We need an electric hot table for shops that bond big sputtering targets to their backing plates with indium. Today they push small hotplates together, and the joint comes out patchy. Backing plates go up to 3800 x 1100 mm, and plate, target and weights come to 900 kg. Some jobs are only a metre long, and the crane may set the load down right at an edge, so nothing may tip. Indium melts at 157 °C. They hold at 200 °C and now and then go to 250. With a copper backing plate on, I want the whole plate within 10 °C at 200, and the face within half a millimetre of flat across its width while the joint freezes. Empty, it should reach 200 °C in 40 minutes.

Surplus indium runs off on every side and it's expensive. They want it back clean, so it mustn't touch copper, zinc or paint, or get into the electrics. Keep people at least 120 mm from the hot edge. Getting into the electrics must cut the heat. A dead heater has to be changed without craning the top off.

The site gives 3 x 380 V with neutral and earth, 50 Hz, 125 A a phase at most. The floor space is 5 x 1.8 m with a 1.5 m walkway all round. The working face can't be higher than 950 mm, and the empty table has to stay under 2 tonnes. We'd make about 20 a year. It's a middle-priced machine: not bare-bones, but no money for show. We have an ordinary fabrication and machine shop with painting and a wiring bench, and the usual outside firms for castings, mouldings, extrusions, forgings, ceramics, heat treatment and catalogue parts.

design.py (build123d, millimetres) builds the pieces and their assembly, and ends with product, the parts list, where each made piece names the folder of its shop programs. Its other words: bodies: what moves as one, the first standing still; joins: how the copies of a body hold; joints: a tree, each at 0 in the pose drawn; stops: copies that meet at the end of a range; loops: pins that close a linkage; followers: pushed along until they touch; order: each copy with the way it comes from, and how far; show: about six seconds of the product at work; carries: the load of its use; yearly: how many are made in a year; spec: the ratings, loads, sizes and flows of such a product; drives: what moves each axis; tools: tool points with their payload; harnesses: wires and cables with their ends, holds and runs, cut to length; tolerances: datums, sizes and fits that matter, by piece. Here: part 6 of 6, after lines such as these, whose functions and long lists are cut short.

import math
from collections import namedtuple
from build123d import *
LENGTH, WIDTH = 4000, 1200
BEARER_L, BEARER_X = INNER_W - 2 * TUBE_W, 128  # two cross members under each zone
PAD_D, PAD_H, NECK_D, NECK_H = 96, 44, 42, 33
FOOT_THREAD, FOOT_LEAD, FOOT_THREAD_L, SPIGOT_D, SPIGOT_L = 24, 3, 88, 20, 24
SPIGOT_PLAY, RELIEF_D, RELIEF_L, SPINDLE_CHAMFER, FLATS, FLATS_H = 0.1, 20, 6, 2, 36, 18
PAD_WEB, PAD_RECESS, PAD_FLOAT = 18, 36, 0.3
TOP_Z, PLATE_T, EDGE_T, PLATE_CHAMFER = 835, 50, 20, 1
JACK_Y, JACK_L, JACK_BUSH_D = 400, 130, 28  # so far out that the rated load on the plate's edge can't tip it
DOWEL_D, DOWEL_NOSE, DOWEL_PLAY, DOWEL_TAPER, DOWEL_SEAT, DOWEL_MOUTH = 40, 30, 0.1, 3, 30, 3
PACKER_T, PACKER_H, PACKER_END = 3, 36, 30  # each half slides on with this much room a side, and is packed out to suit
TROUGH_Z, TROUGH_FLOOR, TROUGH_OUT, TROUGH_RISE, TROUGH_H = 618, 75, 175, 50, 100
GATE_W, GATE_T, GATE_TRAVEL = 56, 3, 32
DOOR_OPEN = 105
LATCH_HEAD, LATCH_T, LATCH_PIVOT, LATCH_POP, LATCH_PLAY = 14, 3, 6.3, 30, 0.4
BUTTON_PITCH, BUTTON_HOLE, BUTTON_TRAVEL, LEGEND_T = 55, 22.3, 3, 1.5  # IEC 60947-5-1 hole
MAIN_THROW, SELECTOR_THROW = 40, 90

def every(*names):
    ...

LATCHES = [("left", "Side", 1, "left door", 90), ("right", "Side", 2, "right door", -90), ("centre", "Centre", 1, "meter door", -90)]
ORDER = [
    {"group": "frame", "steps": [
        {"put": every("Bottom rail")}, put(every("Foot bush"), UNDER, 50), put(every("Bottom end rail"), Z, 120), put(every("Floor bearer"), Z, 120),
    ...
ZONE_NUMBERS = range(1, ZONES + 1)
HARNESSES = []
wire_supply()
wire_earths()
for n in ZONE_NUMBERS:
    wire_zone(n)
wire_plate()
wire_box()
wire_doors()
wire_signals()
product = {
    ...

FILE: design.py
    "tolerances": {
        "Top plate": {"general": "ISO 2768-mK", "datums": [[BEARER_X, JACK_Y, 0]],
                      "features": [{"at": [0, 0, PLATE_T], "place": 0.1, "ra": 1.6}, {"at": [0, 0, DOWEL_SEAT / 2], "size": "H8"}]},
        "Foot pad": {"general": "ISO 2768-mK", "datums": [[SPIGOT_D, 0, PAD_H]], "features": [{"at": [0, 0, PAD_H - PAD_WEB / 2], "size": "H7"}]},
        "Foot spindle": {"general": "ISO 2768-mK", "features": [{"at": [(SPIGOT_D - SPIGOT_PLAY) / 2, 0, -PAD_WEB / 2], "size": "h9"}]},
    },
    "harnesses": HARNESSES,
    "order": ORDER,
    "show": [
        {"move": {f"start {n}": BUTTON_TRAVEL for n in ZONE_NUMBERS}, "seconds": 0.3},
        {"move": {f"start {n}": 0 for n in ZONE_NUMBERS}, "seconds": 0.2},
        {"move": {"fan 1": 1440, "fan 2": 1440, **{f"sink fan {n}": 1440 for n in ZONE_NUMBERS}, **{f"wing screw {n}": -180 for n in range(1, 5)}}, "seconds": 0.6},
        {"move": {**{f"drain gate {n}": GATE_TRAVEL for n in range(1, 5)}, **{f"stop {n}": BUTTON_TRAVEL for n in ZONE_NUMBERS},
                  "master stop": BUTTON_TRAVEL}, "seconds": 0.5},
        {"move": {**{f"stop {n}": 0 for n in ZONE_NUMBERS}, **{f"selector {n}": -SELECTOR_THROW for n in ZONE_NUMBERS},
                  **{f"{latch[0]} latch button": BUTTON_TRAVEL for latch in LATCHES}}, "seconds": 0.4},
        {"move": {f"{latch[0]} {part}": to for latch in LATCHES for part, to in (("handle", LATCH_POP), ("latch button", 0))}, "seconds": 0.4},
        {"move": {f"{latch[0]} latch": latch[4] for latch in LATCHES}, "seconds": 0.5},
        {"move": {"left door": DOOR_OPEN, "right door": DOOR_OPEN, "meter door": DOOR_OPEN}, "seconds": 1.5},
        {"move": {"controller door": DOOR_OPEN, "fan 1": 4320, "fan 2": 4320}, "seconds": 1.3},
        {"move": {"main breaker": -MAIN_THROW}, "seconds": 0.4},
    ],
    "spec": {
        "size": [LENGTH + 2 * TROUGH_OUT, WIDTH + 2 * (TROUGH_OUT + PACKER_T), TOP_Z],
        "grams": 1600000,
        "volts": 380, "watts": 72000, "ip": 20, "range_c": [20, 300],
        "hot": {"Top plate-1": 300, **dict.fromkeys(every("Element coil"), 570)},
        "wetted": every("Top plate", "Band left", "Band right", "Band end", "Corner cleat", "Seam tape", "Corner tape", "Drip strip",
                        "Trough left", "Trough right", "Trough end", "Trough cap", "Drain gate", "Gate guide"),
        "meets": ["indium"],
        "mates": [["Top plate-1", "flat face for backing plates to 3800 x 1100", [0, 0, TOP_Z], [0, 0, 1]]],
    },
}
